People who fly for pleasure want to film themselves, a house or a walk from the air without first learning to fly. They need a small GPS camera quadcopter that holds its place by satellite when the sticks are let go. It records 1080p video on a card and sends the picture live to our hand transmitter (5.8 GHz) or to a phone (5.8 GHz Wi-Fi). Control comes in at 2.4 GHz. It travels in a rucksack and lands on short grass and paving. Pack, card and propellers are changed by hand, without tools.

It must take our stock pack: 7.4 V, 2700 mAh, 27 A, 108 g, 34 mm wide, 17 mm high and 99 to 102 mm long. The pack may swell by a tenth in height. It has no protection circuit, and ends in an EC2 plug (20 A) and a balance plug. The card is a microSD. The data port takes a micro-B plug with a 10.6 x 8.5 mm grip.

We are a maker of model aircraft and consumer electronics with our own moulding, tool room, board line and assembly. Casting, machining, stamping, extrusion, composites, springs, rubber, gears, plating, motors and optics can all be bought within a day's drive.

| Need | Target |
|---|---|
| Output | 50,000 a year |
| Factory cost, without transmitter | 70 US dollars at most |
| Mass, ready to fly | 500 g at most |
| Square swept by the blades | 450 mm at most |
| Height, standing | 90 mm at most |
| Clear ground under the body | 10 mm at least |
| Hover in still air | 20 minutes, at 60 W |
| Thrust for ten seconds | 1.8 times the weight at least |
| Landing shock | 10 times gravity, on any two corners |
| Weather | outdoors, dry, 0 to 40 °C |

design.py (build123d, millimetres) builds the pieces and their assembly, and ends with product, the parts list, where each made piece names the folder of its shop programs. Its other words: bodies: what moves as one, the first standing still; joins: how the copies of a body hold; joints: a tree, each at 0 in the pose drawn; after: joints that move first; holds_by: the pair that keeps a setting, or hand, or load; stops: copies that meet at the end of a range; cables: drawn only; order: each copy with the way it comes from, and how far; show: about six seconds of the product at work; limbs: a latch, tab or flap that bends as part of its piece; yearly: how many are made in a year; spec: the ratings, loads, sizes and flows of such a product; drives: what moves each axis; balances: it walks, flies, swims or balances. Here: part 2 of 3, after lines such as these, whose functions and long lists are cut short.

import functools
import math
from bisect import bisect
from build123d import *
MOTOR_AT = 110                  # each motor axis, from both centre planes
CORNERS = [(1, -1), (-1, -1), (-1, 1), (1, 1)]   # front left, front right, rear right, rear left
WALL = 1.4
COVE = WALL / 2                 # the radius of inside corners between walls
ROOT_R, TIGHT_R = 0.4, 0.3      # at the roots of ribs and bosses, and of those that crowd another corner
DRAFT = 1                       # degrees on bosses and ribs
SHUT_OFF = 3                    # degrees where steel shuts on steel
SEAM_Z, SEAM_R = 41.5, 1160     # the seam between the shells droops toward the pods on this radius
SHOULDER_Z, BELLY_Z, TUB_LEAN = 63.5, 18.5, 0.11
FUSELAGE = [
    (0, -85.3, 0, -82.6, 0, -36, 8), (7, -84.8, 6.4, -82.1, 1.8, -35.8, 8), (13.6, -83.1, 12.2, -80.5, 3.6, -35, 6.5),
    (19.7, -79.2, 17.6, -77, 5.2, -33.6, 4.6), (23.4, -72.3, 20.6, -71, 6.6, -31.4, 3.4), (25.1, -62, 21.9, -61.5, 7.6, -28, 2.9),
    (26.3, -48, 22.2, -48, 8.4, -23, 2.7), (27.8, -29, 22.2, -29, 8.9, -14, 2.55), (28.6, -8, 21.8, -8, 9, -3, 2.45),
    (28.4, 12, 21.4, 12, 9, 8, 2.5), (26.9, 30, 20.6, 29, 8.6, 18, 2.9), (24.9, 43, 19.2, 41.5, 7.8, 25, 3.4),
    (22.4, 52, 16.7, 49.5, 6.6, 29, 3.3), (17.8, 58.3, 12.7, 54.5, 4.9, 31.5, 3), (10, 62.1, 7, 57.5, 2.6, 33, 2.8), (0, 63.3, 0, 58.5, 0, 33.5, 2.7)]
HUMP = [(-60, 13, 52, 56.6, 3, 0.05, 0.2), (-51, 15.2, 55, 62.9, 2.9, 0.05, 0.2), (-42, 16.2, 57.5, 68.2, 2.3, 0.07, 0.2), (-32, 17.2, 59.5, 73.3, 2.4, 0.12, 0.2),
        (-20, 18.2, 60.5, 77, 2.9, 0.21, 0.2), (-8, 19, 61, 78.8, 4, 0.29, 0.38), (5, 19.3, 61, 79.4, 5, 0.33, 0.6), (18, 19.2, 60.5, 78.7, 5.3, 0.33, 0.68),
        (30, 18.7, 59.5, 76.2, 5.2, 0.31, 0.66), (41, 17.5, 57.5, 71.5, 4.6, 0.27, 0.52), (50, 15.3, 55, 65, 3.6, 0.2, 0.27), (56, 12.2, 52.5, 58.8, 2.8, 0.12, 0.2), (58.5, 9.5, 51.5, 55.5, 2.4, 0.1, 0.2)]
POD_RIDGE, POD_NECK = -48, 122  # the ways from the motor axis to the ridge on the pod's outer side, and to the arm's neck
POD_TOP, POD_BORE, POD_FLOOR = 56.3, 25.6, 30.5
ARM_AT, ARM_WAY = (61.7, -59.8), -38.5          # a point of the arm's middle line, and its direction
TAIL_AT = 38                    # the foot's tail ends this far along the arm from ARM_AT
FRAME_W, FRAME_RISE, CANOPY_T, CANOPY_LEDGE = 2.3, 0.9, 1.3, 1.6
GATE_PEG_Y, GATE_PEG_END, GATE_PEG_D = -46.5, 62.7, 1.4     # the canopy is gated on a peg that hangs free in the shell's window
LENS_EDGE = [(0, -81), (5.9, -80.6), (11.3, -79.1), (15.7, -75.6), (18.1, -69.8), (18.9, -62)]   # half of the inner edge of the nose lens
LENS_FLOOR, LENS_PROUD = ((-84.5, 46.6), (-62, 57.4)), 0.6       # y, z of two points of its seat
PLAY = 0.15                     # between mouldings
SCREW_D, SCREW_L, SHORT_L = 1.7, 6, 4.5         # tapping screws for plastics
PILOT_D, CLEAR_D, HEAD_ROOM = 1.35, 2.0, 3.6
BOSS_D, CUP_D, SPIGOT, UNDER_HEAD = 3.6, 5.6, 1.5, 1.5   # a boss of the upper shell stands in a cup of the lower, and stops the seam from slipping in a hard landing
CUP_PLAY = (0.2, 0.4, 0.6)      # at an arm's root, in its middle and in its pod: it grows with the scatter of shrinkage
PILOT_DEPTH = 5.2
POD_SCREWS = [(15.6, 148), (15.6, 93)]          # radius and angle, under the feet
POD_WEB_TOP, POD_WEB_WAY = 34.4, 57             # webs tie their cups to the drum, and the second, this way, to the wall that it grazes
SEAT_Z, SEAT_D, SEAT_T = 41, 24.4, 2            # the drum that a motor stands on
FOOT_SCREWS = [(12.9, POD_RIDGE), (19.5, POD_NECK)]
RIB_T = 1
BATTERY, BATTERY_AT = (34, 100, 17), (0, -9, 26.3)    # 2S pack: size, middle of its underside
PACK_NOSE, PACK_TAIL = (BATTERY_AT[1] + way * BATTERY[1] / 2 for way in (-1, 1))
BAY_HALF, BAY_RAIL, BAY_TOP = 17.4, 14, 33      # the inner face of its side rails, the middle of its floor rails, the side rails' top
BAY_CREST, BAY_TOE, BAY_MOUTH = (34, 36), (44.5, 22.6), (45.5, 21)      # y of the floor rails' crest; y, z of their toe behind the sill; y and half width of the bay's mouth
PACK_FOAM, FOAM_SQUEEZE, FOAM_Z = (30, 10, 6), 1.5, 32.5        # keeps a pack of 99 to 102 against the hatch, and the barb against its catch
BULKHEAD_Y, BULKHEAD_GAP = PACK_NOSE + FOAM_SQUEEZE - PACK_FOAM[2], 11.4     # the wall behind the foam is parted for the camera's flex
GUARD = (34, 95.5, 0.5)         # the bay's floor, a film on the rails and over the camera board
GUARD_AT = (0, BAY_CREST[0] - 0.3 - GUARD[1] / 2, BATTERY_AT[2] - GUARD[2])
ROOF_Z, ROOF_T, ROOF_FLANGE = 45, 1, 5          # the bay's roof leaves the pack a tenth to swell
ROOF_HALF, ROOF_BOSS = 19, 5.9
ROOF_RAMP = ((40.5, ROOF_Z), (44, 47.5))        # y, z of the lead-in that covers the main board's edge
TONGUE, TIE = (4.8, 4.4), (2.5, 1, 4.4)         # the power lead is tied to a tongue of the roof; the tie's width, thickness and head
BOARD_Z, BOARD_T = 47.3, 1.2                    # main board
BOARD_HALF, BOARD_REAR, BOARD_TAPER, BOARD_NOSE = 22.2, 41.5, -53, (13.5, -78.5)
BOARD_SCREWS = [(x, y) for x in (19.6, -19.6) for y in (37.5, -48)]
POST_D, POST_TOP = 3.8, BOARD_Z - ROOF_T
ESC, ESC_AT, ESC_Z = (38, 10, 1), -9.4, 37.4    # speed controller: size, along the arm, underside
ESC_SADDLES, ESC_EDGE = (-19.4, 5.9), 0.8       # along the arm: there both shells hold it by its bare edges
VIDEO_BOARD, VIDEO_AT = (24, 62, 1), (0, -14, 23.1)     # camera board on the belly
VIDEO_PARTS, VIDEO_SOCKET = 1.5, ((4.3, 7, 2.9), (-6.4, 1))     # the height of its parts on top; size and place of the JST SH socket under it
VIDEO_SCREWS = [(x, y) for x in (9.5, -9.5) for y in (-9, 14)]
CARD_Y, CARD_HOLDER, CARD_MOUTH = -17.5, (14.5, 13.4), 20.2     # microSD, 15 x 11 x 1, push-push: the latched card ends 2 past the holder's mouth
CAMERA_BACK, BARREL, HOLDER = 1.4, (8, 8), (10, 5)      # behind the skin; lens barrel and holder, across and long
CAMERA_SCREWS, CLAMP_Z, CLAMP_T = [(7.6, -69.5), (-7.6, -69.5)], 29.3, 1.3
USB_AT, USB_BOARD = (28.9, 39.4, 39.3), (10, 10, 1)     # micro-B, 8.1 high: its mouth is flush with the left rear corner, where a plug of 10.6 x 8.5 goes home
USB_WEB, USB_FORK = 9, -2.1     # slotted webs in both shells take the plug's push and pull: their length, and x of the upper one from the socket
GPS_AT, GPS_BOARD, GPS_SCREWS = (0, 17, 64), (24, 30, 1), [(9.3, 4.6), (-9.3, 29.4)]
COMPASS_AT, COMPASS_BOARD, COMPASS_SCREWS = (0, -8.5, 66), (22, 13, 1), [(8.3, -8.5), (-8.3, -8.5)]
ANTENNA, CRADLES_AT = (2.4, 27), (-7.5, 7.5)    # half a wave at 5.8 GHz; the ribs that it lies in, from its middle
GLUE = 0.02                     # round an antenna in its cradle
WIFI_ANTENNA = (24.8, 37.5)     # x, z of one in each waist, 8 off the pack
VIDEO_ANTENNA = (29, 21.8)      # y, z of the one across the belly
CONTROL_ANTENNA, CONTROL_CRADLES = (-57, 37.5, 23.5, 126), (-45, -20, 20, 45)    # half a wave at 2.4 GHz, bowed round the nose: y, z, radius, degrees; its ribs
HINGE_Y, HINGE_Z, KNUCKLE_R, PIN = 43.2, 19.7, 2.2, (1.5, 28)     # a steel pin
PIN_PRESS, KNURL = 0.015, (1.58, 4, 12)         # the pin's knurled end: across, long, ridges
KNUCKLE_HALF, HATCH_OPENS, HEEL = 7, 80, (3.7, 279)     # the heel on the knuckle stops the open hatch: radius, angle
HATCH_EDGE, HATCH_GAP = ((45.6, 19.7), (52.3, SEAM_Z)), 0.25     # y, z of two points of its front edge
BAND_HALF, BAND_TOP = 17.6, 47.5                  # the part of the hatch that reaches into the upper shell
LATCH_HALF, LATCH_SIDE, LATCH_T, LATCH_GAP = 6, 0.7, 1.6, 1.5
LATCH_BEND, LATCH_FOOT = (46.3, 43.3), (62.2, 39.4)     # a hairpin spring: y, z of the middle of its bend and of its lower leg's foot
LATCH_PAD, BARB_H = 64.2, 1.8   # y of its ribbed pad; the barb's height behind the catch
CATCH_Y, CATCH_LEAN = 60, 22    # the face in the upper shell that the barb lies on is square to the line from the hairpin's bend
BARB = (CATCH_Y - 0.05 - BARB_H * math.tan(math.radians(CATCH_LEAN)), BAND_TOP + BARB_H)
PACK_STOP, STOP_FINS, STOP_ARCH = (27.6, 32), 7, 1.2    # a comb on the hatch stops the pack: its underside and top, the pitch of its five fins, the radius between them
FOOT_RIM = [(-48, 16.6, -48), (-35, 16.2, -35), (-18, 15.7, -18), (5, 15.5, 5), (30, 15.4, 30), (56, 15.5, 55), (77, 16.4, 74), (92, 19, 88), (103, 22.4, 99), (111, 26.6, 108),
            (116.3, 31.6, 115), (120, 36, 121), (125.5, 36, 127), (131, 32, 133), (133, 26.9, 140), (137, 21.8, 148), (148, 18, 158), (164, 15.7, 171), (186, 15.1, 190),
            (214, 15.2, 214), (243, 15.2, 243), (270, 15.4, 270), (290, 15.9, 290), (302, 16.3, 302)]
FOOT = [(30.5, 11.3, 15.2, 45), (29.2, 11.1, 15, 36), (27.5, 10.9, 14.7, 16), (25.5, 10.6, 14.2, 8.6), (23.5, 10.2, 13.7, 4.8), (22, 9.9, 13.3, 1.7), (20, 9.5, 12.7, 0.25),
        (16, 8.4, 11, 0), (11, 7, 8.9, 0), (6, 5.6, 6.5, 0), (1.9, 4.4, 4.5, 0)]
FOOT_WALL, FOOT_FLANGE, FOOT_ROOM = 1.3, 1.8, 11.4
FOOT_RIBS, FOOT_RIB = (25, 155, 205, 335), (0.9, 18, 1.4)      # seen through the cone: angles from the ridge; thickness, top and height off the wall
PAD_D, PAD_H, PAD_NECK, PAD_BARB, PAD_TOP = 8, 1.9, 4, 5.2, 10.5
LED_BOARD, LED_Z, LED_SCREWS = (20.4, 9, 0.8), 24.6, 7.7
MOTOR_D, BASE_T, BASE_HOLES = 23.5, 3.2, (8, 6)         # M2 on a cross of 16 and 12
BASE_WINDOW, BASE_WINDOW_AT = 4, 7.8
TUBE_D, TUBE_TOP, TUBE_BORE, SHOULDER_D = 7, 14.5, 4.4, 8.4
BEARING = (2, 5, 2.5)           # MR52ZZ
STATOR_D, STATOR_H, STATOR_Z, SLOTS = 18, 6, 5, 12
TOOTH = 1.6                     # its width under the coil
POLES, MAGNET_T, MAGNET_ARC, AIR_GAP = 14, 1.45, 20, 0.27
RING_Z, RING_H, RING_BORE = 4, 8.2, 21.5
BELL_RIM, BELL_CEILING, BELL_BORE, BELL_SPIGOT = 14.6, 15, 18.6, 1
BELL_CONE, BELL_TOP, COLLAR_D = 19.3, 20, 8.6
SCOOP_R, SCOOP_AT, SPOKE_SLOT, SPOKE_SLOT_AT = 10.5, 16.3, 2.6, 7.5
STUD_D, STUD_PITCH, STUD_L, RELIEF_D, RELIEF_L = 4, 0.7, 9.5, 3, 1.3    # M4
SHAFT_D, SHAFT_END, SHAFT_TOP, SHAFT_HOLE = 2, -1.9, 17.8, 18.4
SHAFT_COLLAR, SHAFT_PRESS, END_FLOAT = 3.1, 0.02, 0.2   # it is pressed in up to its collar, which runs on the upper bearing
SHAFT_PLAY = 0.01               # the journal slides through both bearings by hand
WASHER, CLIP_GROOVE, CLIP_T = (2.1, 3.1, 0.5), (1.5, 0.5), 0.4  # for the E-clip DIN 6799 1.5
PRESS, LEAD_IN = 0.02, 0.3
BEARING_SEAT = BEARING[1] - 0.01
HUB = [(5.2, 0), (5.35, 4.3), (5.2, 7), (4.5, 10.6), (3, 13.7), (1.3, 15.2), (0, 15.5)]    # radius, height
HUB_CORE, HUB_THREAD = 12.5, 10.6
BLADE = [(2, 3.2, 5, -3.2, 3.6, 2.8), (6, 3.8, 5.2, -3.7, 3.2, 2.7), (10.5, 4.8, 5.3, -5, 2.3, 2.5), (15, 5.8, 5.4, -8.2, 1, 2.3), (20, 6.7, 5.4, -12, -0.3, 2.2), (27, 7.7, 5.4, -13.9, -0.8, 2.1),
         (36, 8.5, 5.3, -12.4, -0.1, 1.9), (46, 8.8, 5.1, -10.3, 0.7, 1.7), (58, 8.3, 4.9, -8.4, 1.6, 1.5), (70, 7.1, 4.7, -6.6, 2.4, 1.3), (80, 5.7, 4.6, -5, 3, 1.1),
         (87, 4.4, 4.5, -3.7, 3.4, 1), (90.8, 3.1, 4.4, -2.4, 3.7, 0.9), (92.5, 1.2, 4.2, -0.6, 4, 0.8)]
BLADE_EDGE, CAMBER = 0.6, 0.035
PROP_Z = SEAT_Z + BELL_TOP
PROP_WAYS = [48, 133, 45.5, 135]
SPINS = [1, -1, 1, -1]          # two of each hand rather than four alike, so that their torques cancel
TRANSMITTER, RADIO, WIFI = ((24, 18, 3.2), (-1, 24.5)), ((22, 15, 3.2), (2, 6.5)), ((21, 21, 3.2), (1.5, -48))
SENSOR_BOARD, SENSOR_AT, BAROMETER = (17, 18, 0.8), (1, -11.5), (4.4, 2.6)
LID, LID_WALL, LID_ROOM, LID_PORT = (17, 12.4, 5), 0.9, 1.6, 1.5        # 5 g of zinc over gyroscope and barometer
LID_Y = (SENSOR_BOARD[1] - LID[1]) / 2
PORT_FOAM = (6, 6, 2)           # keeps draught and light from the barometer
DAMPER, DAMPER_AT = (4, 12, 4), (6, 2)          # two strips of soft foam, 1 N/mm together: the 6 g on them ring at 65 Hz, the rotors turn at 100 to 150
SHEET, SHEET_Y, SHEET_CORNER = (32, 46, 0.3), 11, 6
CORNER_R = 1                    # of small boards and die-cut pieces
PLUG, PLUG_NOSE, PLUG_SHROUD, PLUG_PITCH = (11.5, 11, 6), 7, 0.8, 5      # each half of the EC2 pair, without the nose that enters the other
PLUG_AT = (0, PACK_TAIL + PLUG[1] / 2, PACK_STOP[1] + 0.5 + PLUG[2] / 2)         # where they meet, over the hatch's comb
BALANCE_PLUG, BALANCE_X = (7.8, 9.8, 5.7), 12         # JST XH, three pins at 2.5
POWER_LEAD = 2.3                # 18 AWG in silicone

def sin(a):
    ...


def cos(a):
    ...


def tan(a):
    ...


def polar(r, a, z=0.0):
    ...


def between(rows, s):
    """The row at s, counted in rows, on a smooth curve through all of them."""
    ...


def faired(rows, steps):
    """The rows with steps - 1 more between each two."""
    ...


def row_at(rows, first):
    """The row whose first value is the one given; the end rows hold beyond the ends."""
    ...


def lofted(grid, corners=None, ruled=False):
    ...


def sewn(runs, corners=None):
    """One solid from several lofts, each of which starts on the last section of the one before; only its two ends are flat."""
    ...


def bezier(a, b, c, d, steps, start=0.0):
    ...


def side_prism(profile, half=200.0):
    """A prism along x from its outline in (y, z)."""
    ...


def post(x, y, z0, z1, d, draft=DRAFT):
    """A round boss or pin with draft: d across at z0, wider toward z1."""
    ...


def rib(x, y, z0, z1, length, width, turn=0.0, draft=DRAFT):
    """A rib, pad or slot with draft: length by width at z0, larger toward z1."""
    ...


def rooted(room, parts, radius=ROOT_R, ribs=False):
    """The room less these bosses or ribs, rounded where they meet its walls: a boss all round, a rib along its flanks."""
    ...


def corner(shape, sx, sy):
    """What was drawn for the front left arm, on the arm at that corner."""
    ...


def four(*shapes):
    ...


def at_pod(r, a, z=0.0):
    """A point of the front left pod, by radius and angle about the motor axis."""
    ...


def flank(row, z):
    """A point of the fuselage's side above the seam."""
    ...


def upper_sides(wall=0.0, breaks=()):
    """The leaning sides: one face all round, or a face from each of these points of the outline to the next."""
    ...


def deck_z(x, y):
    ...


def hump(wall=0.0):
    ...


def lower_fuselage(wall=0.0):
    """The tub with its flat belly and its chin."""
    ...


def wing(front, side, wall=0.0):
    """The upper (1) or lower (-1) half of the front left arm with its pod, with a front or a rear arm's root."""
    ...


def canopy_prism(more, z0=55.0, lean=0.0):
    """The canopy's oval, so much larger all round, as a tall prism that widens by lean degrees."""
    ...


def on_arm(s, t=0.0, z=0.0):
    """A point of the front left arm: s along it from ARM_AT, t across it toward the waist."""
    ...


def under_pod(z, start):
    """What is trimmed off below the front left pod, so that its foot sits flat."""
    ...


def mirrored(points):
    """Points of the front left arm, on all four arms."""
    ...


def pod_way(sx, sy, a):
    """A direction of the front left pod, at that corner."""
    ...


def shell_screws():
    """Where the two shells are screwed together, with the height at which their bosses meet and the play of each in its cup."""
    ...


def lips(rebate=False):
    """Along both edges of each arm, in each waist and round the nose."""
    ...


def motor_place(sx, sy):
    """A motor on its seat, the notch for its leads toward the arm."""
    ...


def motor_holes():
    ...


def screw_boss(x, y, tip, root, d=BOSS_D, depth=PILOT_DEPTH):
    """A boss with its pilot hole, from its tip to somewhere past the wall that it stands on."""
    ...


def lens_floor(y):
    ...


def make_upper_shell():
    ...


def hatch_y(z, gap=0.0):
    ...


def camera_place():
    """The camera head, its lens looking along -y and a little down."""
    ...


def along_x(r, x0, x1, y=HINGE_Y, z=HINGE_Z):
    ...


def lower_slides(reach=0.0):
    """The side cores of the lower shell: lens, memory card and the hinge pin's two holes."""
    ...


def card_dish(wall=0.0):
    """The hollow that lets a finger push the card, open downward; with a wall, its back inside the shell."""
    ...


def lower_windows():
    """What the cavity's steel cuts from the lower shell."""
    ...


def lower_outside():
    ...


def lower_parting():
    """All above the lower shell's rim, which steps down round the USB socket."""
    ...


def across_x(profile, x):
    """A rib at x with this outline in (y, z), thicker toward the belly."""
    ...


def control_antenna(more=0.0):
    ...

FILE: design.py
def bay_rails():
    """The rails that the pack slides on and between, ramped from the sill."""
    (crest, past), floor, (_, rear) = BAY_CREST, GUARD_AT[2], BOARD_SCREWS[0]
    front, side = BULKHEAD_Y - 0.5, BAY_HALF + RIB_T / 2
    rail = [(front, 10), (BAY_TOE[0], 10), BAY_TOE, (past, BATTERY_AT[2]), (crest, BATTERY_AT[2]), (crest - 0.05, floor), (front, floor)]
    card = lambda z: rib(20, CARD_Y, z, BAY_TOP + 1, 16, CARD_HOLDER[1] + 1, 0, 8)
    lead_way = rib(-16, VIDEO_SOCKET[1][1], BELLY_Z + 1, BAY_TOP + 1, 9, 4)
    belly_way = rib(0, VIDEO_ANTENNA[0], BELLY_Z + 1, floor + 1, 2 * side - 3, ANTENNA[0] + 0.4)
    ribs = []
    for sx in (1, -1):
        ribs.append(across_x(rail, sx * BAY_RAIL) - [card(VIDEO_AT[2] - 0.5), lead_way, belly_way])
        ribs.append(rib(sx * side, (front + rear) / 2, BAY_TOP, 15, RIB_T, rear - front, 0, 0.5) - [card(BELLY_Z + 1), lead_way])
    return [piece for part in ribs for piece in part.solids()]


def bulkhead():
    """The wall at the pack's nose."""
    return [rib(sx * (BULKHEAD_GAP / 2 + 10), BULKHEAD_Y - WALL / 2, FOAM_Z + PACK_FOAM[1] / 2, 10, 20, WALL - 0.1, 0, 0.55) for sx in (1, -1)]


def bay_mouth():
    """The side rails flare out toward the sill."""
    (sill_y, sill_half), (_, rear), ribs = BAY_MOUTH, BOARD_SCREWS[0], []
    for sx in (1, -1):
        flare = Vector(sx * (sill_half - BAY_HALF), sill_y - rear)
        x = sx * (BAY_HALF + RIB_T / 2 + 0.3) + flare.X / 2
        ribs.append(rib(x, rear + flare.Y / 2, BAY_TOP - 0.2, 15, flare.length, RIB_T, math.degrees(math.atan2(flare.Y, flare.X)), 0.5))
    return ribs


def wall_cradles():
    """For the antennas in the waists and round the nose."""
    ribs, (x, z) = [], WIFI_ANTENNA
    for sx in (1, -1):
        cradle = Solid.make_cylinder(ANTENNA[0] / 2 + GLUE, ANTENNA[1], Plane((sx * x, -ANTENNA[1] / 2, z), z_dir=(0, 1, 0)))
        ribs += [rib(sx * (x + 0.5), at, z - 0.1, 20, 6, RIB_T, 0, 0.5) - cradle for at in CRADLES_AT]
    y, z, radius, _ = CONTROL_ANTENNA
    for a in CONTROL_CRADLES:
        p = Vector(0, y) + polar(radius + 0.9, a - 90)
        ribs.append(rib(p.X, p.Y, z - 0.1, 15, 6.2, RIB_T, a - 90, 0.5) - control_antenna(GLUE))
    return ribs


def belly_cradles():
    y, z = VIDEO_ANTENNA
    seat = along_x(ANTENNA[0] / 2 + GLUE, -ANTENNA[1] / 2, ANTENNA[1] / 2, y, z)
    return [rib(x, y, z - 0.1, BELLY_Z, RIB_T, ANTENNA[0] + 2 * RIB_T, 0, 0.5) - seat for x in CRADLES_AT]


def esc_ribs():
    """A stop at each end of a speed controller, and two saddles that carry its edges."""
    top, end = ESC_Z + ESC[2], ESC[0] / 2 + PLAY + RIB_T / 2
    places = [(on_arm(ESC_AT + way * end), top) for way in (1, -1)] + [(on_arm(s), top - 0.2) for s in ESC_SADDLES]
    return [rib(p.X, p.Y, z, 28, RIB_T, 22, ARM_WAY, 0.5) for p, z in places]


def esc_notches():
    """In each saddle: the board's seat, and room for the parts under it."""
    top = ESC_Z + ESC[2]
    return four(*(rib(p.X, p.Y, ESC_Z, top + 1, 3, ESC[1] + 2 * PLAY, ARM_WAY, SHUT_OFF) + rib(p.X, p.Y, ESC_Z - 2.4, top, 3.2, ESC[1] - 2 * ESC_EDGE - 0.2, ARM_WAY) for p in map(on_arm, ESC_SADDLES)))


@functools.cache
def lower_arm_room(front):
    """Inside the lower half of the front left arm, with a front or a rear arm's root."""
    floor = POD_FLOOR + WALL
    with BuildPart() as room:
        add(wing(front, -1, WALL))
        add(under_pod(floor, TAIL_AT - WALL), mode=Mode.SUBTRACT)
        fillet(room.faces().filter_by(Plane.XY).filter_by_position(Axis.Z, floor - 0.1, floor + 0.1).edges().sort_by(SortBy.LENGTH), COVE)
    return rooted(room.solid(), esc_ribs(), ribs=True)


@functools.cache
def lower_hollow():
    """All over the lower shell: its room, less seats, bosses and ribs."""
    free_cups, pod_cups, ribs = [], [], []
    for x, y, z, play in shell_screws():
        cup = post(x, y, z + SPIGOT - 0.2, 22, CUP_D, 0.6) - post(x, y, z, z + 2, BOSS_D + play)
        (pod_cups if play == CUP_PLAY[-1] else free_cups).append(cup)
    drums = [post(sx * MOTOR_AT, sy * MOTOR_AT, SEAT_Z, 28, SEAT_D) for sx, sy in CORNERS]
    seats = [post(x, y, POD_FLOOR + PILOT_DEPTH + 0.7, 28, BOSS_D) for x, y in mirrored([at_pod(*p) for p in FOOT_SCREWS])]
    for a, r, length, width in [(POD_RIDGE, 15, 4, 2), *((a, 12.5, 1.6, 3.4) for _, a in POD_SCREWS)]:
        p = at_pod(r, a)
        ribs += four(rib(p.X, p.Y, POD_WEB_TOP, 28, length, width, a))
    p = at_pod(*POD_SCREWS[1]) + polar(CUP_D / 2, POD_WEB_WAY)
    ribs += four(rib(p.X, p.Y, POD_WEB_TOP, 28, 3, CUP_D - 1.2, POD_WEB_WAY))
    camera_posts = [screw_boss(x, y, CLAMP_Z, 10, BOSS_D) for x, y in CAMERA_SCREWS]
    posts = [screw_boss(x, y, POST_TOP, 20, POST_D, SCREW_L) for x, y in BOARD_SCREWS]
    posts += [rib(x + math.copysign(4, x), y, BAY_TOP + 1, 20, 6, RIB_T) for x, y in BOARD_SCREWS]
    posts += [post(x, y, VIDEO_AT[2], 17, POST_D) for x, y in VIDEO_SCREWS]
    holder = Solid.make_box(HOLDER[0] + 4, 12, 12).moved(camera_place() * Location((-HOLDER[0] / 2 - 2, CAMERA_BACK + BARREL[1] - 4, -HOLDER[0] / 2)))
    posts += [rib(x, CAMERA_SCREWS[0][1] + 0.8, 20, 10, RIB_T, 4) - holder for x in (3.4, 0, -3.4)]
    x, y, foot = Vector(USB_AT) + (0, USB_BOARD[2] / 2, -USB_BOARD[1] / 2)
    usb = rib(x, y, foot + 2, 28, 6, 3.2) + rib(x, y, foot + 3, 28, RIB_T, USB_WEB) - rib(x, y, foot, foot + 5, 12, USB_BOARD[2] + PLAY, 0, 0.5)
    room = lower_fuselage(WALL) + [corner(lower_arm_room(sy < 0), sx, sy) for sx, sy in CORNERS]
    for walls, radius in ((wall_cradles(), ROOT_R), (bay_rails(), ROOT_R), (bulkhead(), TIGHT_R)):
        room = rooted(room, walls, radius, ribs=True)
    room = rooted(room, [*free_cups, *camera_posts])
    with BuildPart() as hollow:
        add(rooted(room + lower_parting(), drums, COVE))
        add(esc_notches())
        add([*lips(), card_dish(WALL - 0.2)], mode=Mode.SUBTRACT)
        add([*pod_cups, *ribs, *bay_mouth(), *belly_cradles()], mode=Mode.SUBTRACT)
        add([*seats, *posts, usb, along_x(KNUCKLE_R, -PIN[1] / 2 + 0.2, PIN[1] / 2 - 0.2).translate((0, 0, 0.05))], mode=Mode.SUBTRACT)
        tip = VIDEO_AT[2] + VIDEO_BOARD[2] - SHORT_L
        add([post(x, y, tip - 0.5, VIDEO_AT[2] + 1, PILOT_D, 0) for x, y in VIDEO_SCREWS])      # these pilot holes reach into the belly's wall
    return hollow.solid()


def make_lower_shell():
    with BuildPart() as shell:
        add(lower_outside())
        add(lower_hollow(), mode=Mode.SUBTRACT)
        add(lower_windows(), mode=Mode.SUBTRACT)
        add(lower_slides(), mode=Mode.SUBTRACT)
    return shell.part


# ================================================================ hatch, canopy, lens, bracket, roof
def hatch_zones():
    """Where the hatch is cut from the tub, and where its band is cut from the side above the seam."""
    top = SEAM_Z - 2 * PLAY
    tub = side_prism([(hatch_y(12, HATCH_GAP), 12), (70, 12), (70, top - 0.3), (hatch_y(top, HATCH_GAP), top)], 26)
    half, window = BAND_HALF - HATCH_GAP, LATCH_HALF + LATCH_SIDE
    band = side_prism([(53, top - 0.8), (70, top - 0.8), (70, BAND_TOP - 0.5), (53, BAND_TOP - 0.15)], (half - window) / 2)
    return tub, [band.translate((sx * (half + window) / 2, 0, 0)) for sx in (1, -1)]


@functools.cache
def hatch_skin(wall=0.0):
    tub, bands = hatch_zones()
    with BuildPart() as skin:
        add(lower_fuselage(wall) & tub)
        add([upper_sides(wall + 0.12) & band for band in bands])
    return skin.solid()


def latch_width():
    """The latch narrows toward the nose, so that it leaves its mould."""
    ends = [(LATCH_HALF + (y - LATCH_PAD) * tan(SHUT_OFF), y) for y in (40, 82)]
    return Solid.extrude(Face(Wire.make_polygon([*((x, y, 30) for x, y in ends), *((-x, y, 30) for x, y in ends[::-1])])), (0, 0, 34))


def latch_gap():
    """The gap between the legs of the hairpin opens toward the pad."""
    (bend, z), (foot, low), r, past = LATCH_BEND, LATCH_FOOT, LATCH_GAP / 2, 1.5
    with BuildPart() as gap:
        with BuildSketch(Plane.YZ):
            end = bend + past * (foot - bend)
            Polygon((bend, z - r), (end, z - r + past * (low + LATCH_T - z + r)), (end, z + r + 0.3), (bend, z + r), align=None)
            with Locations(LATCH_BEND):
                Circle(r)
        extrude(amount=LATCH_HALF + 2, both=True)
    return gap.solid()


def latch():
    """A hairpin spring; its upper leg ends in a ramp, a barb and a ribbed pad."""
    (bend, z), r = LATCH_BEND, LATCH_T + LATCH_GAP / 2
    leg, top = z + r, BAND_TOP - 0.05
    with BuildPart() as spring:
        with BuildSketch(Plane.YZ):
            Polygon((bend, z - r), LATCH_FOOT, (LATCH_FOOT[0], z), (LATCH_PAD + 0.3, z), (LATCH_PAD - 0.3, top - 0.3), (CATCH_Y - 0.03, top), BARB,
                    (BARB[0] - 0.6, BARB[1] - 0.05), (BARB[0] - 3.4, leg + 0.15), (bend, leg), align=None)
            with Locations(LATCH_BEND):
                Circle(r)
            with Locations([(LATCH_PAD + 0.1 - 0.13 * k, leg - 0.8 + 0.85 * k) for k in range(3)]):
                RegularPolygon(0.38, 4, mode=Mode.SUBTRACT)
        extrude(amount=LATCH_HALF + 1, both=True)
        add(latch_gap(), mode=Mode.SUBTRACT)
        add(latch_width(), mode=Mode.INTERSECT)
    return spring.solid()


def heel_tip():
    return HINGE_Y + HEEL[0] * cos(HEEL[1]), HINGE_Z + HEEL[0] * sin(HEEL[1])


def hatch_knuckle():
    with BuildPart() as knuckle:
        with BuildSketch(Plane.YZ):
            with Locations((HINGE_Y, HINGE_Z)):
                Circle(KNUCKLE_R)
            y, z = heel_tip()
            Polygon((HINGE_Y, HINGE_Z), (y, z), (y + 0.6, z + 0.1), (48, 20.7), (50.3, 22.1), (HINGE_Y, HINGE_Z + KNUCKLE_R - 0.05), align=None)
        extrude(amount=KNUCKLE_HALF, both=True)
    return knuckle.solid()


def hatch_stop():
    """A comb that stops the pack's end, and carries the plugs."""
    (low, top), depth = PACK_STOP, 22
    with BuildPart() as comb:
        with BuildSketch(Plane.XZ.offset(-PACK_TAIL)) as face:
            with Locations((0, (low + top) / 2)):
                Rectangle(4 * STOP_FINS + RIB_T, top - low)
            with Locations((0, low - RIB_T)):
                with GridLocations(STOP_FINS, 0, 4, 1):
                    RectangleRounded(STOP_FINS - RIB_T, 2 * (top - low), STOP_ARCH, mode=Mode.SUBTRACT)
            levels = face.vertices().group_by(Axis.Y)
            fillet(levels[0] + levels[-1], ROOT_R)
        extrude(amount=-depth, taper=-0.5)
        add(lower_fuselage(WALL / 2), mode=Mode.INTERSECT)
    return comb.solid()


def hatch_roots(edges):
    """Where the comb and the underside of the latch meet the hatch's wall."""
    (low, top), foot = PACK_STOP, LATCH_FOOT[1]
    on_wall = edges.filter_by(lambda e: min((e @ t).Y for t in (0, 1)) > HATCH_EDGE[1][0])
    comb = on_wall.filter_by(lambda e: all(low - 0.5 < (e @ t).Z < top + 0.5 for t in (0, 1)))
    return [*comb, *on_wall.filter_by_position(Axis.Z, foot - 0.3, foot + 0.3)]


def make_battery_hatch():
    with BuildPart() as hatch:
        add(hatch_skin())
        add([hatch_room(), latch_gap() & latch_width()], mode=Mode.SUBTRACT)
        add([hatch_knuckle(), latch(), hatch_stop()])
        fillet(hatch_roots(hatch.edges(Select.NEW)), ROOT_R)
        add(along_x(PIN[0] / 2 + 0.1, -10, 10), mode=Mode.SUBTRACT)
    return hatch.part


@functools.cache
def hatch_room():
    above = side_prism([(40, SEAM_Z - 0.6), (70, SEAM_Z - 0.6), (70, 52), (40, 52)], 26)
    with BuildPart() as room:
        add(lower_fuselage(WALL) & side_prism([(40, 10), (70, 10), (70, SEAM_Z - 0.6), (40, SEAM_Z - 0.6)], 27))
        add(upper_sides(WALL + 0.12) & above)
    return room.solid()


def gate_peg():
    return post(0, GATE_PEG_Y, GATE_PEG_END, row_at(HUMP, GATE_PEG_Y)[3] + CANOPY_T / 2, GATE_PEG_D)


def make_canopy():
    with BuildPart() as canopy:
        add(canopy_prism(0))
        add(hump(-CANOPY_T), mode=Mode.INTERSECT)
        add(hump(-0.03), mode=Mode.SUBTRACT)
        split(bisect_by=Plane.XY.offset(58))
        add(gate_peg())
    return canopy.part


def make_nose_lens():
    """A U that follows the nose's upper edge."""
    grid = []
    for k in range(-15, 16):
        s = abs(k) / 3
        row, (x, y) = between(FUSELAGE, s), between(LENS_EDGE, s)
        outer = flank(row, lens_floor(flank(row, lens_floor(y - 2)).Y))
        if abs(k) == 15:
            y = outer.Y = LENS_EDGE[-1][1] - PLAY
        out = Vector(outer.X - x, outer.Y - y, 0).normalized()
        inner, outer = Vector(x, y, 0) + out * 0.08, outer + out * 0.3
        inner.Z, outer.Z = lens_floor(inner.Y), lens_floor(outer.Y)
        top = Vector(inner.X, inner.Y, deck_z(x, y) + LENS_PROUD) + out * 0.12
        brow = Vector(outer.X, outer.Y, top.Z - 0.2) - out * 0.4
        points = [inner, *bezier(top, top + (brow - top) * 0.8, outer + (brow - outer) * 0.85, outer, 5)]
        grid.append([Vector(math.copysign(1, k) * p.X, p.Y, p.Z) for p in points])
    with BuildPart() as lens:
        add(lofted(grid, [0, 1, 6]))
    return lens.part


def make_camera_bracket():
    """A strap across the camera's holder, on two posts."""
    (x, y), _ = CAMERA_SCREWS
    holder = Solid.make_box(HOLDER[0] + 4, 12, 12).moved(camera_place() * Location((-HOLDER[0] / 2 - 2, CAMERA_BACK + BARREL[1] - 4, HOLDER[0] / 2 - 12)))
    with BuildPart() as bracket:
        with BuildSketch(Plane.XY.offset(CLAMP_Z)):
            with Locations((0, y)):
                SlotCenterToCenter(2 * x, 6)
        extrude(amount=CLAMP_T, taper=DRAFT)
        add([rib(sx * 3, y - 0.8, CLAMP_Z - 2.5, CLAMP_Z + 0.1, RIB_T, 3.4) - holder for sx in (1, -1)])
        with Locations([(*p, CLAMP_Z) for p in CAMERA_SCREWS]):
            Cylinder(CLEAR_D / 2, 6, mode=Mode.SUBTRACT)
    return bracket.part

def roof_line():
    """y, z of the roof's underside from its nose to the end of its tongue."""
    y, z = ROOF_RAMP[1]
    return [(PACK_NOSE + 2, ROOF_Z), *ROOF_RAMP, (y + TONGUE[1], z)]


def roof_sockets():
    """Over the tips of the posts, with a hole for each screw."""
    return [post(x, y, POST_TOP, ROOF_Z - 1, POST_D + PLAY) + post(x, y, BOARD_Z, ROOF_Z, CLEAR_D, 0) for x, y in BOARD_SCREWS]


def make_battery_roof():
    """A lid over the pack, clamped between the posts and the main board, with a flange down each side."""
    (nose, _), (ramp, _), (lip_y, lip_z), (end, _) = line = roof_line()
    half, (rear, front), tongue = ROOF_HALF, (y for _, y in BOARD_SCREWS[:2]), TONGUE[0] / 2
    with BuildPart() as roof:
        with BuildSketch(Plane.YZ):
            Polygon(*line, (end, lip_z + ROOF_T), (lip_y - 0.3, lip_z + ROOF_T), (ramp - 0.3, ROOF_Z + ROOF_T), (nose, ROOF_Z + ROOF_T), align=None)
        extrude(amount=half, both=True)
        with BuildSketch(Plane.XY.offset(ROOF_Z)):
            Polygon((tongue, lip_y + 0.2), (half + 1, lip_y + 0.2), (half + 1, end + 1), (tongue + 1.2, end + 1), (tongue + 1.2, end - 1.3), (tongue, end - 1.3), align=None)
            mirror(about=Plane.YZ)
        extrude(amount=5, mode=Mode.SUBTRACT)
        add([rib(sx * (BAY_HALF + RIB_T / 2), (rear + front) / 2, ROOF_Z - ROOF_FLANGE, ROOF_Z + ROOF_T / 2, RIB_T, rear - front - 2 * ROOF_BOSS, 0, 0.5) for sx in (1, -1)])
        fillet(roof.edges(Select.NEW), ROOF_T / 2)
        add([post(x, y, BOARD_Z, ROOF_Z, ROOF_BOSS) for x, y in BOARD_SCREWS])
        add(roof_sockets(), mode=Mode.SUBTRACT)
    return roof.part


def lid_hollow():
    with BuildPart() as hollow:
        with BuildSketch():
            RectangleRounded(LID[0] - 2 * LID_WALL, LID[1] - 2 * LID_WALL, 0.8)
        extrude(amount=LID_ROOM, taper=5)
        fillet(hollow.edges().group_by(Axis.Z)[-1], 0.4)
    return hollow.solid()


def make_sensor_lid():
    """A heavy lid with a port over the barometer; its middle is at the origin."""
    with BuildPart() as lid:
        with BuildSketch():
            RectangleRounded(LID[0], LID[1], 1.4)
        extrude(amount=LID[2], taper=1.5)
        add(lid_hollow(), mode=Mode.SUBTRACT)
        add(post(BAROMETER[0], BAROMETER[1] - LID_Y, LID_ROOM - 0.1, LID[2] + 1, LID_PORT, SHUT_OFF), mode=Mode.SUBTRACT)
    return lid.part


# ================================================================ feet, about the motor axis
def cone_radius(along, across, a):
    """Of a section of the cone, at an angle from the ridge."""
    return (abs(cos(a) / along) ** 2.2 + abs(sin(a) / across) ** 2.2) ** (-1 / 2.2)


def foot_body(wall=0.0):
    grid = []
    rows = faired(FOOT, 2)
    for z, along, across, flare in rows:
        if wall:
            flare = min(row_at(FOOT[::-1], z - wall * 1.1)[3], FOOT_ROOM)
        ring = []
        for a, r, meets in FOOT_RIM:
            cone = lambda along, across: polar(cone_radius(along, across, meets - POD_RIDGE), meets)
            out = polar(r, a) - cone(*FOOT[0][1:3])
            most = out.length * (1 - 0.03 * (POD_FLOOR - z))
            ring.append(cone(along, across) + out.normalized() * (most ** -4 + max(flare, 1e-3) ** -4) ** -0.25 + Vector(0, 0, z))
        grid.append(ring)
    if wall:
        grid = [[p - (row[(j + 1) % len(row)] - row[j - 1]).cross(Vector(0, 0, 1)).normalized() * wall * 1.06 for j, p in enumerate(row)] for row in grid]
        grid = [[p + Vector(0, 0, 0.6) for p in grid[0]], *grid[1:]]
    neck = next(k for k, row in enumerate(rows) if row[3] < 0.3)      # where the flare runs into the cone
    return sewn([grid[:neck + 1], grid[neck:]])


def foot_across(off):
    """A point off the motor axis, square to the ridge."""
    return polar(off, POD_RIDGE + 90)


@functools.cache
def foot_outside():
    end = on_arm(TAIL_AT + PLAY) - at_pod(0, 0)
    with BuildPart() as outside:
        add(foot_body())
        split(bisect_by=Plane((end.X, end.Y, POD_FLOOR), z_dir=polar(1, ARM_WAY, tan(2))))
    return outside.solid()


def foot_windows():
    cuts = [post(0, 0, PAD_H + FOOT_WALL, PAD_H - 1, PAD_NECK, 0)]
    for p in (polar(*s) for s in FOOT_SCREWS):
        cuts.append(post(p.X, p.Y, POD_FLOOR - FOOT_FLANGE, 18, HEAD_ROOM - 0.1, 0.6) + post(p.X, p.Y, POD_FLOOR, 26, CLEAR_D, 0))
    return cuts


def foot_rib(a):
    """A rib that follows the cone inside, from beside the pad's barb upward."""
    thick, top, high = FOOT_RIB
    wall = lambda z: cone_radius(*row_at(FOOT[::-1], z)[1:3], a) - FOOT_WALL
    line = [(PAD_BARB / 2 + 0.5, 2), (PAD_BARB / 2 + 0.6, 6), *((wall(z) - high, z) for z in (12, top - 2)), (wall(top) + 0.4, top + 1), (16, top + 1), (16, 2)]
    outline = Wire.make_polygon([(r, -2, z) for r, z in line])
    return (Solid.extrude(Face(outline), (0, 4, 0)) & rib(9, 0, top + 1, 2, 18, thick, 0, 0.5)).rotate(Axis.Z, POD_RIDGE + a)


@functools.cache
def foot_room():
    with BuildPart() as room:
        add(foot_body(FOOT_WALL))
        split(bisect_by=Plane.XY.offset(PAD_H + FOOT_WALL))
        add([post(p.X, p.Y, POD_FLOOR + 1, 19, CUP_D, 0.6) for p in (polar(*s) for s in FOOT_SCREWS)], mode=Mode.SUBTRACT)
        add([screw_boss(p.X, p.Y, LED_Z, 5, BOSS_D - 0.2, SHORT_L) for p in map(foot_across, (LED_SCREWS, -LED_SCREWS))], mode=Mode.SUBTRACT)
        add([foot_rib(a) for a in FOOT_RIBS], mode=Mode.SUBTRACT)
    return room.solid()


@functools.cache
def make_foot_shade_a():
    with BuildPart() as shade:
        add(foot_outside())
        add(foot_room(), mode=Mode.SUBTRACT)
        add(foot_windows(), mode=Mode.SUBTRACT)
    return shade.part


def make_foot_shade_b():
    with BuildPart() as shade:
        mirror(make_foot_shade_a(), about=Plane.YZ)
    return shade.part


def make_foot_pad():
    """A rubber button whose barb is pushed through the tip of the shade."""
    lip, r = PAD_H + FOOT_WALL, PAD_D / 2
    with BuildPart() as pad:
        with BuildSketch(Plane.XZ):
            with BuildLine():
                Polyline((r, PAD_H), (PAD_NECK / 2, PAD_H), (PAD_NECK / 2, lip), (PAD_BARB / 2, lip), (PAD_BARB / 2, lip + 3.5), (1.2, PAD_TOP), (0, PAD_TOP), (0, 0), (r - PAD_H, 0))
                RadiusArc((r - PAD_H, 0), (r, PAD_H), -PAD_H * 1.05)
            make_face()
        revolve(axis=Axis.Z)
    return pad.part


# ================================================================ propellers
def blade_row(row):
    """The mean line of a section from trailing to leading edge, and half its thickness there."""
    r, lead, lead_z, trail, trail_z, thick = row
    out = []
    for u in (0, 0.12, 0.3, 0.5, 0.68, 0.83, 0.94, 1):
        z = trail_z + (lead_z - trail_z) * u + 4 * CAMBER * (lead - trail) * u * (1 - u)
        out.append((Vector(r, trail + (lead - trail) * u, z), BLADE_EDGE / 2 + (thick - BLADE_EDGE) / 2 * sin(180 * u**1.5) ** 0.8 if 0 < u < 1 else BLADE_EDGE / 2))
    return out


@functools.cache
def propeller_outside():
    grid = [[*(p + Vector(0, 0, t) for p, t in line), *(p - Vector(0, 0, t) for p, t in line[::-1])] for line in map(blade_row, faired(BLADE, 2))]
    blade = lofted(grid, [0, 7, 8, 15])
    with BuildPart() as propeller:
        with BuildSketch(Plane.XZ):
            with BuildLine():
                Polyline(HUB[-1], (0, 0), HUB[0], HUB[1])
                Spline(*HUB[1:], tangents=((-0.02, 1), (-1, 0)))
            make_face()
        revolve(axis=Axis.Z)
        add([blade, blade.rotate(Axis.Z, 180)])
    return propeller.solid()


@functools.cache
def make_propeller_b():
    """Turns anticlockwise, seen from above."""
    with BuildPart() as propeller:
        add(propeller_outside())
        for d, depth in ((STUD_D - STUD_PITCH, HUB_CORE), (STUD_D, HUB_THREAD)):
            Cylinder(d / 2, depth, align=(Align.CENTER, Align.CENTER, Align.MIN), mode=Mode.SUBTRACT)
    return propeller.part


def make_propeller_a():
    with BuildPart() as propeller:
        mirror(make_propeller_b(), about=Plane.XZ)
    return propeller.part


# ================================================================ motor
def turned(profile):
    with BuildPart() as part:
        with BuildSketch(Plane.XZ):
            Polygon(*profile, align=None)
        revolve(axis=Axis.Z)
    return part.solid()


def ring(bore, d, z0, z1):
    return turned([(bore / 2, z0), (d / 2, z0), (d / 2, z1), (bore / 2, z1)])


def base_outline():
    """Radius and height, from the tube's top down to the flange's rim."""
    r, tube, edge = MOTOR_D / 2, TUBE_D / 2, LEAD_IN
    return [(tube - edge, TUBE_TOP), (tube, TUBE_TOP - edge), (tube, STATOR_Z), (SHOULDER_D / 2, STATOR_Z), (SHOULDER_D / 2, BASE_T), (r - edge, BASE_T), (r, BASE_T - edge), (r, edge), (r - edge, 0)]


def bearing_seat():
    """Radius and depth, from the mouth to the shoulder."""
    seat = BEARING_SEAT / 2
    return [(seat + LEAD_IN, 0), (seat, LEAD_IN), (seat, BEARING[2]), (TUBE_BORE / 2, BEARING[2])]


def make_motor_base():
    """Flange and bearing tube."""
    with BuildPart() as base:
        add(turned([*base_outline(), *bearing_seat(), *((r, TUBE_TOP - z) for r, z in bearing_seat()[::-1])]))
        with BuildSketch():
            with Locations(motor_holes()):
                Circle(1)       # M2
            with PolarLocations(BASE_WINDOW_AT, 4, 45):
                Circle(BASE_WINDOW / 2)
            with Locations(Location(polar(BASE_WINDOW_AT + 3, 45), 45)):
                Rectangle(6, BASE_WINDOW)       # the notch for the leads
        extrude(amount=BASE_T, mode=Mode.SUBTRACT)
    return base.part


@functools.cache
def make_stator():
    """Twelve teeth of silicon steel."""
    r = STATOR_D / 2
    with BuildPart() as stator:
        with BuildSketch(Plane.XY.offset(STATOR_Z)):
            Circle(r)
            Circle(r - 0.7, mode=Mode.SUBTRACT)
            with PolarLocations(r, SLOTS, 180 / SLOTS):
                Rectangle(2, 1.2, mode=Mode.SUBTRACT)
            with PolarLocations(6.3, SLOTS):
                Rectangle(4.4, TOOTH)
            Circle(SHOULDER_D / 2 + 0.2)
            Circle(TUBE_D / 2 + 0.02, mode=Mode.SUBTRACT)
        extrude(amount=STATOR_H)
    return stator.part


def make_winding():
    """A coil on each tooth, joined under the stack."""
    middle = STATOR_Z + STATOR_H / 2
    with BuildPart() as coil:
        for r, width, height in ((4.7, 2.2, STATOR_H + 2), (8, 3.7, STATOR_H + 3)):
            with BuildSketch(Plane.YZ.offset(r)):
                with Locations((0, middle)):
                    RectangleRounded(width, height, width / 2 - 0.2)
        loft()
        with Locations((6, 0, middle)):
            Box(6, TOOTH, STATOR_H, mode=Mode.SUBTRACT)
    with BuildPart() as winding:
        with PolarLocations(0, SLOTS):
            add(coil.part)
        add(ring(9.8, 11, STATOR_Z - 1.3, STATOR_Z - 0.4))
    return winding.part


def make_rotor_ring():
    bore, r, top = RING_BORE / 2, MOTOR_D / 2, RING_Z + RING_H
    with BuildPart() as yoke:
        add(turned([(bore, RING_Z), (r, RING_Z), (r, top), (bore + LEAD_IN, top), (bore, top - LEAD_IN)]))
    return yoke.part


def make_magnet():
    inner = STATOR_D / 2 + AIR_GAP
    with BuildPart() as magnet:
        with BuildSketch(Plane.XZ):
            with Locations((inner, STATOR_Z)):
                Rectangle(MAGNET_T, RING_Z + RING_H - BELL_SPIGOT - STATOR_Z, align=Align.MIN)
        revolve(axis=Axis.Z, revolution_arc=MAGNET_ARC)
    return magnet.part


def bell_profile():
    """Radius and height, from the shaft's hole over the rim to the stud's tip."""
    r, seat, stud, tip = MOTOR_D / 2, RING_Z + RING_H, STUD_D / 2, BELL_TOP + STUD_L
    spigot, hole = (RING_BORE + PRESS) / 2, SHAFT_D / 2
    return [(0, SHAFT_HOLE + hole * tan(20)), (hole, SHAFT_HOLE), (hole, BELL_CEILING + 0.15), (hole + 0.15, BELL_CEILING), (BELL_BORE / 2, BELL_CEILING), (BELL_BORE / 2, seat - BELL_SPIGOT), (spigot - 0.2, seat - BELL_SPIGOT), (spigot, seat - BELL_SPIGOT + 0.2),
            (spigot, seat), (r, seat), (r, BELL_CEILING), (COLLAR_D / 2, BELL_CONE), (COLLAR_D / 2, BELL_TOP), (RELIEF_D / 2, BELL_TOP), (RELIEF_D / 2, BELL_TOP + RELIEF_L),
            (stud, BELL_TOP + RELIEF_L), (stud, tip - 0.5), (stud - 0.5, tip), (0, tip)]


def make_bell_b():
    """The rotor's top: three forked spokes and the propeller's stud, right-hand."""
    with BuildPart() as bell:
        add(turned(bell_profile()))
        with BuildSketch(Plane.XY.offset(BELL_RIM)):
            with PolarLocations(SCOOP_AT, 3, 60):
                Circle(SCOOP_R)
            with PolarLocations(SPOKE_SLOT_AT + 3, 3):
                SlotCenterToCenter(6, SPOKE_SLOT)
        extrude(amount=BELL_TOP - BELL_RIM, mode=Mode.SUBTRACT)
    return bell.part


def make_bell_a():
    """The same with a left-hand thread."""
    return make_bell_b()


def clip_z():
    """The clip lies on its groove's lower flank."""
    return -WASHER[2] - END_FLOAT - CLIP_T


def make_motor_shaft():
    r, seat, groove, collar, edge = (SHAFT_D - SHAFT_PLAY) / 2, (SHAFT_D + SHAFT_PRESS) / 2, CLIP_GROOVE[0] / 2, SHAFT_COLLAR / 2, 0.2
    low, high = clip_z(), clip_z() + CLIP_GROOVE[1]
    with BuildPart() as shaft:
        add(turned([(0, SHAFT_END), (r - edge, SHAFT_END), (r, SHAFT_END + edge), (r, low), (groove, low), (groove, high), (r, high), (r, TUBE_TOP), (collar, TUBE_TOP),
                    (collar, BELL_CEILING), (seat, BELL_CEILING), (seat, SHAFT_TOP - edge), (seat - edge, SHAFT_TOP), (0, SHAFT_TOP)]))
    return shaft.part


def make_bearing_inner():
    with BuildPart() as inner:
        r, wide = BEARING[0] / 2, BEARING[2]
        add(turned([(r, 0), (1.45, 0), (1.45, 0.9), (1.25, wide / 2), (1.45, wide - 0.9), (1.45, wide), (r, wide)]))
    return inner.part


def make_bearing_outer():
    # One solid with its balls and shields
    r, wide = BEARING[1] / 2, BEARING[2]
    with BuildPart() as outer:
        add(turned([(1.48, 0.2), (2.1, 0.2), (2.1, 0), (r, 0), (r, wide), (2.1, wide), (2.1, wide - 0.2), (1.48, wide - 0.2), (1.48, wide - 0.9), (1.28, wide / 2), (1.48, 0.9)]))
    return outer.part


def make_thrust_washer():
    with BuildPart() as washer:
        add(ring(WASHER[0], WASHER[1], 0, WASHER[2]))
    return washer.part


def make_e_clip():
    with BuildPart() as clip:
        with BuildSketch():
            Circle(2)
            Circle(CLIP_GROOVE[0] / 2, mode=Mode.SUBTRACT)
            with Locations((1.5, 0)):
                Rectangle(3, 1.3, mode=Mode.SUBTRACT)
        extrude(amount=CLIP_T)
    return clip.part


# ================================================================ screws
def pan_screw(d, length, head, high, point):
    with BuildPart() as screw:
        add(turned([(0, -length), (point[0], -length), (d / 2, point[1] - length), (d / 2, 0), (head / 2, 0), (head / 2, high * 0.55), (head / 3, high), (0, high)]))
        with BuildSketch(Plane.XY.offset(high)):
            Rectangle(head / 2, 0.4)
            Rectangle(0.4, head / 2)
        extrude(amount=-high * 0.6, mode=Mode.SUBTRACT)
    return screw.part


def make_shell_screw():
    return pan_screw(SCREW_D, SCREW_L, 3.2, 1.4, (0.15, 1.4))


def make_board_screw():
    return pan_screw(SCREW_D, SHORT_L, 3.2, 1.4, (0.15, 1.4))


def make_motor_screw():
    return pan_screw(2, 5, 4, 1.6, (0.75, 0.25))


def make_hinge_pin():
    """Knurled at the end that goes in last."""
    r, length, edge = PIN[0] / 2, PIN[1], 0.15
    across, knurled, ridges = KNURL
    with BuildPart() as pin:
        add(turned([(0, 0), (r - edge, 0), (r, edge), (r, length - edge), (r - edge, length), (0, length)]))
        with BuildSketch(Plane.XY.offset(length - 2)):
            with PolarLocations(across / 2 - edge, ridges):
                RegularPolygon(edge, 4)
        extrude(amount=-knurled)
    return pin.part


# ================================================================ boards, bare
def board(size, holes=(), corner_r=CORNER_R):
    with BuildPart() as pcb:
        with BuildSketch():
            RectangleRounded(size[0], size[1], corner_r)
            if holes:
                with Locations(*holes):
                    Circle(CLEAR_D / 2, mode=Mode.SUBTRACT)
        extrude(amount=size[2])
    return pcb.part


def off(points, origin):
    return [(x - origin[0], y - origin[1]) for x, y in points]


def main_outline():
    half = [(BOARD_HALF, BOARD_REAR), (BOARD_HALF, BOARD_TAPER), BOARD_NOSE]
    return [*((-x, y) for x, y in half), *half[::-1]]


def make_main_board():
    with BuildPart() as pcb:
        with BuildSketch():
            Polygon(*main_outline(), align=None)
            with Locations(*BOARD_SCREWS):
                Circle(CLEAR_D / 2, mode=Mode.SUBTRACT)
        extrude(amount=BOARD_T)
    return pcb.part


def make_speed_controller():
    return board(ESC, corner_r=0.5)


def make_led_board():
    return board(LED_BOARD, [(LED_SCREWS, 0), (-LED_SCREWS, 0)], 3.5)


def make_sensor_board():
    return board(SENSOR_BOARD)


def make_compass_board():
    return board(COMPASS_BOARD, off(COMPASS_SCREWS, COMPASS_AT))


def make_usb_board():
    return board(USB_BOARD, corner_r=0.5)


def make_sensor_damper():
    return board(DAMPER)


def make_port_foam():
    return board(PORT_FOAM)


def make_pack_foam():
    return board(PACK_FOAM)


def make_pack_guard():
    return board(GUARD)


def make_shield_sheet():
    """Aluminium between the satellite receiver and the main board, earthed to the receiver's can by conductive adhesive."""
    return board(SHEET, corner_r=SHEET_CORNER)


# ================================================================ bought units
def module(size):
    """A radio module: a small board under a shield can."""
    with BuildPart() as unit:
        Box(size[0], size[1], 0.8, align=(Align.CENTER, Align.CENTER, Align.MIN))
        Box(size[0] - 2, size[1] - 1, size[2], align=(Align.CENTER, Align.CENTER, Align.MIN))
        chamfer(unit.edges().group_by(Axis.Z)[-1], 0.3)
    return unit.part


def make_video_transmitter():
    return module(TRANSMITTER[0])


def make_radio_module():
    return module(RADIO[0])


def make_wifi_module():
    return module(WIFI[0])


def make_satellite_receiver():
    """Ceramic patch above the board, shield can below."""
    with BuildPart() as unit:
        add(board(GPS_BOARD, off(GPS_SCREWS, GPS_AT)))
        with Locations((0, 0, GPS_BOARD[2] + 2)):
            Box(18, 18, 4)
        with Locations((0, 0, -1.5)):
            Box(16, 18, 3)
        with Locations((0, -12.5, -1.5)):
            Box(6, 4, 3)        # its socket
    return unit.part


def make_camera_board():
    """The video recorder: card holder, memory and flex socket on top; the processor, over the belly's vents, and the lead's socket below."""
    card, (socket, (x, y)) = CARD_Y - VIDEO_AT[1], VIDEO_SOCKET
    with BuildPart() as unit:
        add(board(VIDEO_BOARD, off(VIDEO_SCREWS, VIDEO_AT)))
        with Locations((CARD_MOUTH - 6, card, VIDEO_BOARD[2] / 2)):
            Box(8, CARD_HOLDER[1], VIDEO_BOARD[2])
        for at, size in (((CARD_MOUTH - CARD_HOLDER[0] / 2, card), (*CARD_HOLDER, VIDEO_PARTS)), ((-4, 8), (8, 10, 1)), ((0, -28.5), (12, 3.5, 1.2))):
            with Locations((*at, VIDEO_BOARD[2])):
                Box(*size, align=(Align.CENTER, Align.CENTER, Align.MIN))
        for at, size in (((0, -18), (12, 12, 1.2)), ((x, y - VIDEO_AT[1]), socket)):
            with Locations(at):
                Box(*size, align=(Align.CENTER, Align.CENTER, Align.MAX))
        with Locations((CARD_MOUTH, card, VIDEO_BOARD[2] + VIDEO_PARTS / 2)):
            Box(2, 11.2, 1, mode=Mode.SUBTRACT)     # the holder's mouth
    return unit.part


def make_camera_head():
    """Lens barrel, holder and sensor, looking along -y from the origin."""
    with BuildPart() as head:
        with BuildSketch(Plane.XZ.offset(-CAMERA_BACK)):
            Circle(BARREL[0] / 2)
        extrude(amount=-BARREL[1])
        with BuildSketch(Plane.XZ.offset(-CAMERA_BACK - BARREL[1])):
            RectangleRounded(HOLDER[0], HOLDER[0], 0.8)
        extrude(amount=-HOLDER[1])
        with BuildSketch(Plane.XZ.offset(-CAMERA_BACK)):
            Circle(BARREL[0] / 2 - 1)
        extrude(amount=-0.6, taper=45, mode=Mode.SUBTRACT)
        with Locations((0, CAMERA_BACK + 3.1, 0)):
            Sphere(3)
    return head.part


def make_battery():
    with BuildPart() as pack:
        Box(*BATTERY, align=(Align.CENTER, Align.CENTER, Align.MIN))
        fillet(pack.edges().filter_by(Axis.Y), 2)
        chamfer(pack.faces().filter_by(Axis.Y).edges(), 0.8)
    return pack.part


def plug_half(length, less=0.0):
    with BuildPart() as half:
        with BuildSketch(Plane.YZ):
            RectangleRounded(PLUG[1] - 2 * less, PLUG[2] - 2 * less, 2.4 - less)
        extrude(amount=length)
    return half.solid()


def make_power_plug():
    """The aircraft's half of the EC2 pair, from the face where they meet toward +x."""
    with BuildPart() as plug:
        add([plug_half(PLUG[0]), plug_half(-PLUG_NOSE, PLUG_SHROUD - PRESS / 2)])
    return plug.part


def make_battery_plug():
    with BuildPart() as plug:
        add(plug_half(-PLUG[0]))
        add(plug_half(-PLUG_NOSE - 0.3, PLUG_SHROUD), mode=Mode.SUBTRACT)
    return plug.part


def make_balance_plug():
    with BuildPart() as plug:
        Box(*BALANCE_PLUG)
        with Locations((BALANCE_PLUG[0] / 2, 0, 0)):
            with GridLocations(1, 2.5, 1, 3):
                Box(4, 1, 1, mode=Mode.SUBTRACT)
    return plug.part


def make_cable_tie():
    """Round the roof's tongue and the two power leads, from the tongue's underside."""
    (width, thick, head), inside = TIE, (TONGUE[0] + 0.1, ROOF_T + POWER_LEAD + 0.1)
    with BuildPart() as tie:
        with BuildSketch(Plane.XZ):
            with Locations((0, inside[1] / 2)):
                RectangleRounded(inside[0] + 2 * thick, inside[1] + 2 * thick, thick + 0.1)
                RectangleRounded(*inside, 0.1, mode=Mode.SUBTRACT)
        extrude(amount=width / 2, both=True)
        with Locations((0, 0, inside[1] + thick / 2)):
            Box(head, head, 3.2, align=(Align.CENTER, Align.CENTER, Align.MIN))
    return tie.part


def make_antenna():
    with BuildPart() as dipole:
        Cylinder(ANTENNA[0] / 2, ANTENNA[1], rotation=(90, 0, 0))
    return dipole.part


def make_control_antenna():
    with BuildPart() as dipole:
        add(control_antenna())
    return dipole.part


# ================================================================ where things sit
def on_axis(k, z=0.0, turn=0.0):
    sx, sy = CORNERS[k]
    return Location((sx * MOTOR_AT, sy * MOTOR_AT, z), (0, 0, turn))


def stator_at(k):
    return motor_place(*CORNERS[k])


def rotor_at(k, z=0.0):
    return on_axis(k, SEAT_Z + z, PROP_WAYS[k] + 30)


def foot_at(k):
    return on_axis(k, 0, 180 * (CORNERS[k][1] > 0))


def esc_at(k):
    (x, y), = mirrored([on_arm(ESC_AT)])[k:k + 1]
    return Location((x, y, ESC_Z), (0, 0, pod_way(*CORNERS[k], ARM_WAY)))


def led_at(k):
    """An LED board in its foot: the lamps look down."""
    way = pod_way(*CORNERS[k], POD_RIDGE) + 90
    return on_axis(k, LED_Z + LED_BOARD[2], way + 180) * Location((0, 0, 0), (180, 0, 0))


def head_up(x, y, z):
    return Location((x, y, z))


def head_down(x, y, z):
    return Location((x, y, z), (180, 0, 0))


BOARD_TOP = BOARD_Z + BOARD_T
SENSOR_PLACE = Location((*SENSOR_AT, BOARD_TOP + DAMPER[2]))
COMPASS_PLACE = Location((*COMPASS_AT[:2], COMPASS_AT[2] + COMPASS_BOARD[2]), (0, 180, 0))
USB_PLACE = Location(USB_AT, (-90, 0, 0))
LID_PLACE = SENSOR_PLACE * Location((0, LID_Y, SENSOR_BOARD[2]))
TIE_AT = (0, ROOF_RAMP[1][0] + 0.4 + TIE[0] / 2, ROOF_RAMP[1][1])
BALANCE_AT = (BALANCE_X, PACK_TAIL + BALANCE_PLUG[1] / 2, PLUG_AT[2] + PLUG[2] / 2 + 0.3 + BALANCE_PLUG[2] / 2)
ANTENNAS = [*(Location((sx * WIFI_ANTENNA[0], 0, WIFI_ANTENNA[1])) for sx in (1, -1)), Location((0, *VIDEO_ANTENNA), (0, 0, 90))]
ALL = range(4)
TYPE_B, TYPE_A = [k for k in ALL if SPINS[k] > 0], [k for k in ALL if SPINS[k] < 0]

if __name__ == "__main__":
    shade_a, shade_b, pad, led = make_foot_shade_a(), make_foot_shade_b(), make_foot_pad(), make_led_board()
    base, stator, winding, yoke, magnet = make_motor_base(), make_stator(), make_winding(), make_rotor_ring(), make_magnet()
    bell_a, bell_b, shaft, washer, clip = make_bell_a(), make_bell_b(), make_motor_shaft(), make_thrust_washer(), make_e_clip()
    inner, outer, prop_a, prop_b = make_bearing_inner(), make_bearing_outer(), make_propeller_a(), make_propeller_b()
    long_screw, short_screw, motor_screw = make_shell_screw(), make_board_screw(), make_motor_screw()
    esc, antenna, damper = make_speed_controller(), make_antenna(), make_sensor_damper()
    assembly = Compound(children=[
        Location() * make_lower_shell(),  # Lower shell-1
        Location() * make_upper_shell(),  # Upper shell-1
        Location() * make_battery_hatch(),  # Battery hatch-1
        Location((-PIN[1] / 2, HINGE_Y, HINGE_Z), (0, 90, 0)) * make_hinge_pin(),  # Hinge pin-1
        Location() * make_canopy(),  # Canopy-1
        Location() * make_nose_lens(),  # Nose lens-1
        *[foot_at(k) * shade_a for k in TYPE_B],  # Foot shade A
        *[foot_at(k) * shade_b for k in TYPE_A],  # Foot shade B
        *[on_axis(k) * pad for k in ALL],  # Foot pad
        *[led_at(k) * led for k in (0, 1)],  # Blue LED board
        *[led_at(k) * led for k in (2, 3)],  # Red LED board
        *[stator_at(k) * base for k in ALL],  # Motor base
        *[stator_at(k) * stator for k in ALL],  # Motor stator
        *[stator_at(k) * winding for k in ALL],  # Motor winding
        *[stator_at(k) * Location((0, 0, z)) * outer for k in ALL for z in (0, TUBE_TOP - BEARING[2])],  # Bearing outer ring
        *[rotor_at(k, z) * inner for k in ALL for z in (0, TUBE_TOP - BEARING[2])],  # Bearing inner ring
        *[rotor_at(k) * shaft for k in ALL],  # Motor shaft
        *[rotor_at(k, -WASHER[2]) * washer for k in ALL],  # Thrust washer
        *[rotor_at(k, clip_z()) * clip for k in ALL],  # Shaft clip
        *[rotor_at(k) * yoke for k in ALL],  # Rotor ring
        *[rotor_at(k) * Location((0, 0, 0), (0, 0, 360 * n / POLES)) * magnet for k in ALL for n in range(POLES)],  # Rotor magnet
        *[rotor_at(k) * bell_a for k in TYPE_A],  # Motor bell A
        *[rotor_at(k) * bell_b for k in TYPE_B],  # Motor bell B
        *[on_axis(k, PROP_Z, PROP_WAYS[k]) * prop_a for k in TYPE_A],  # Propeller A
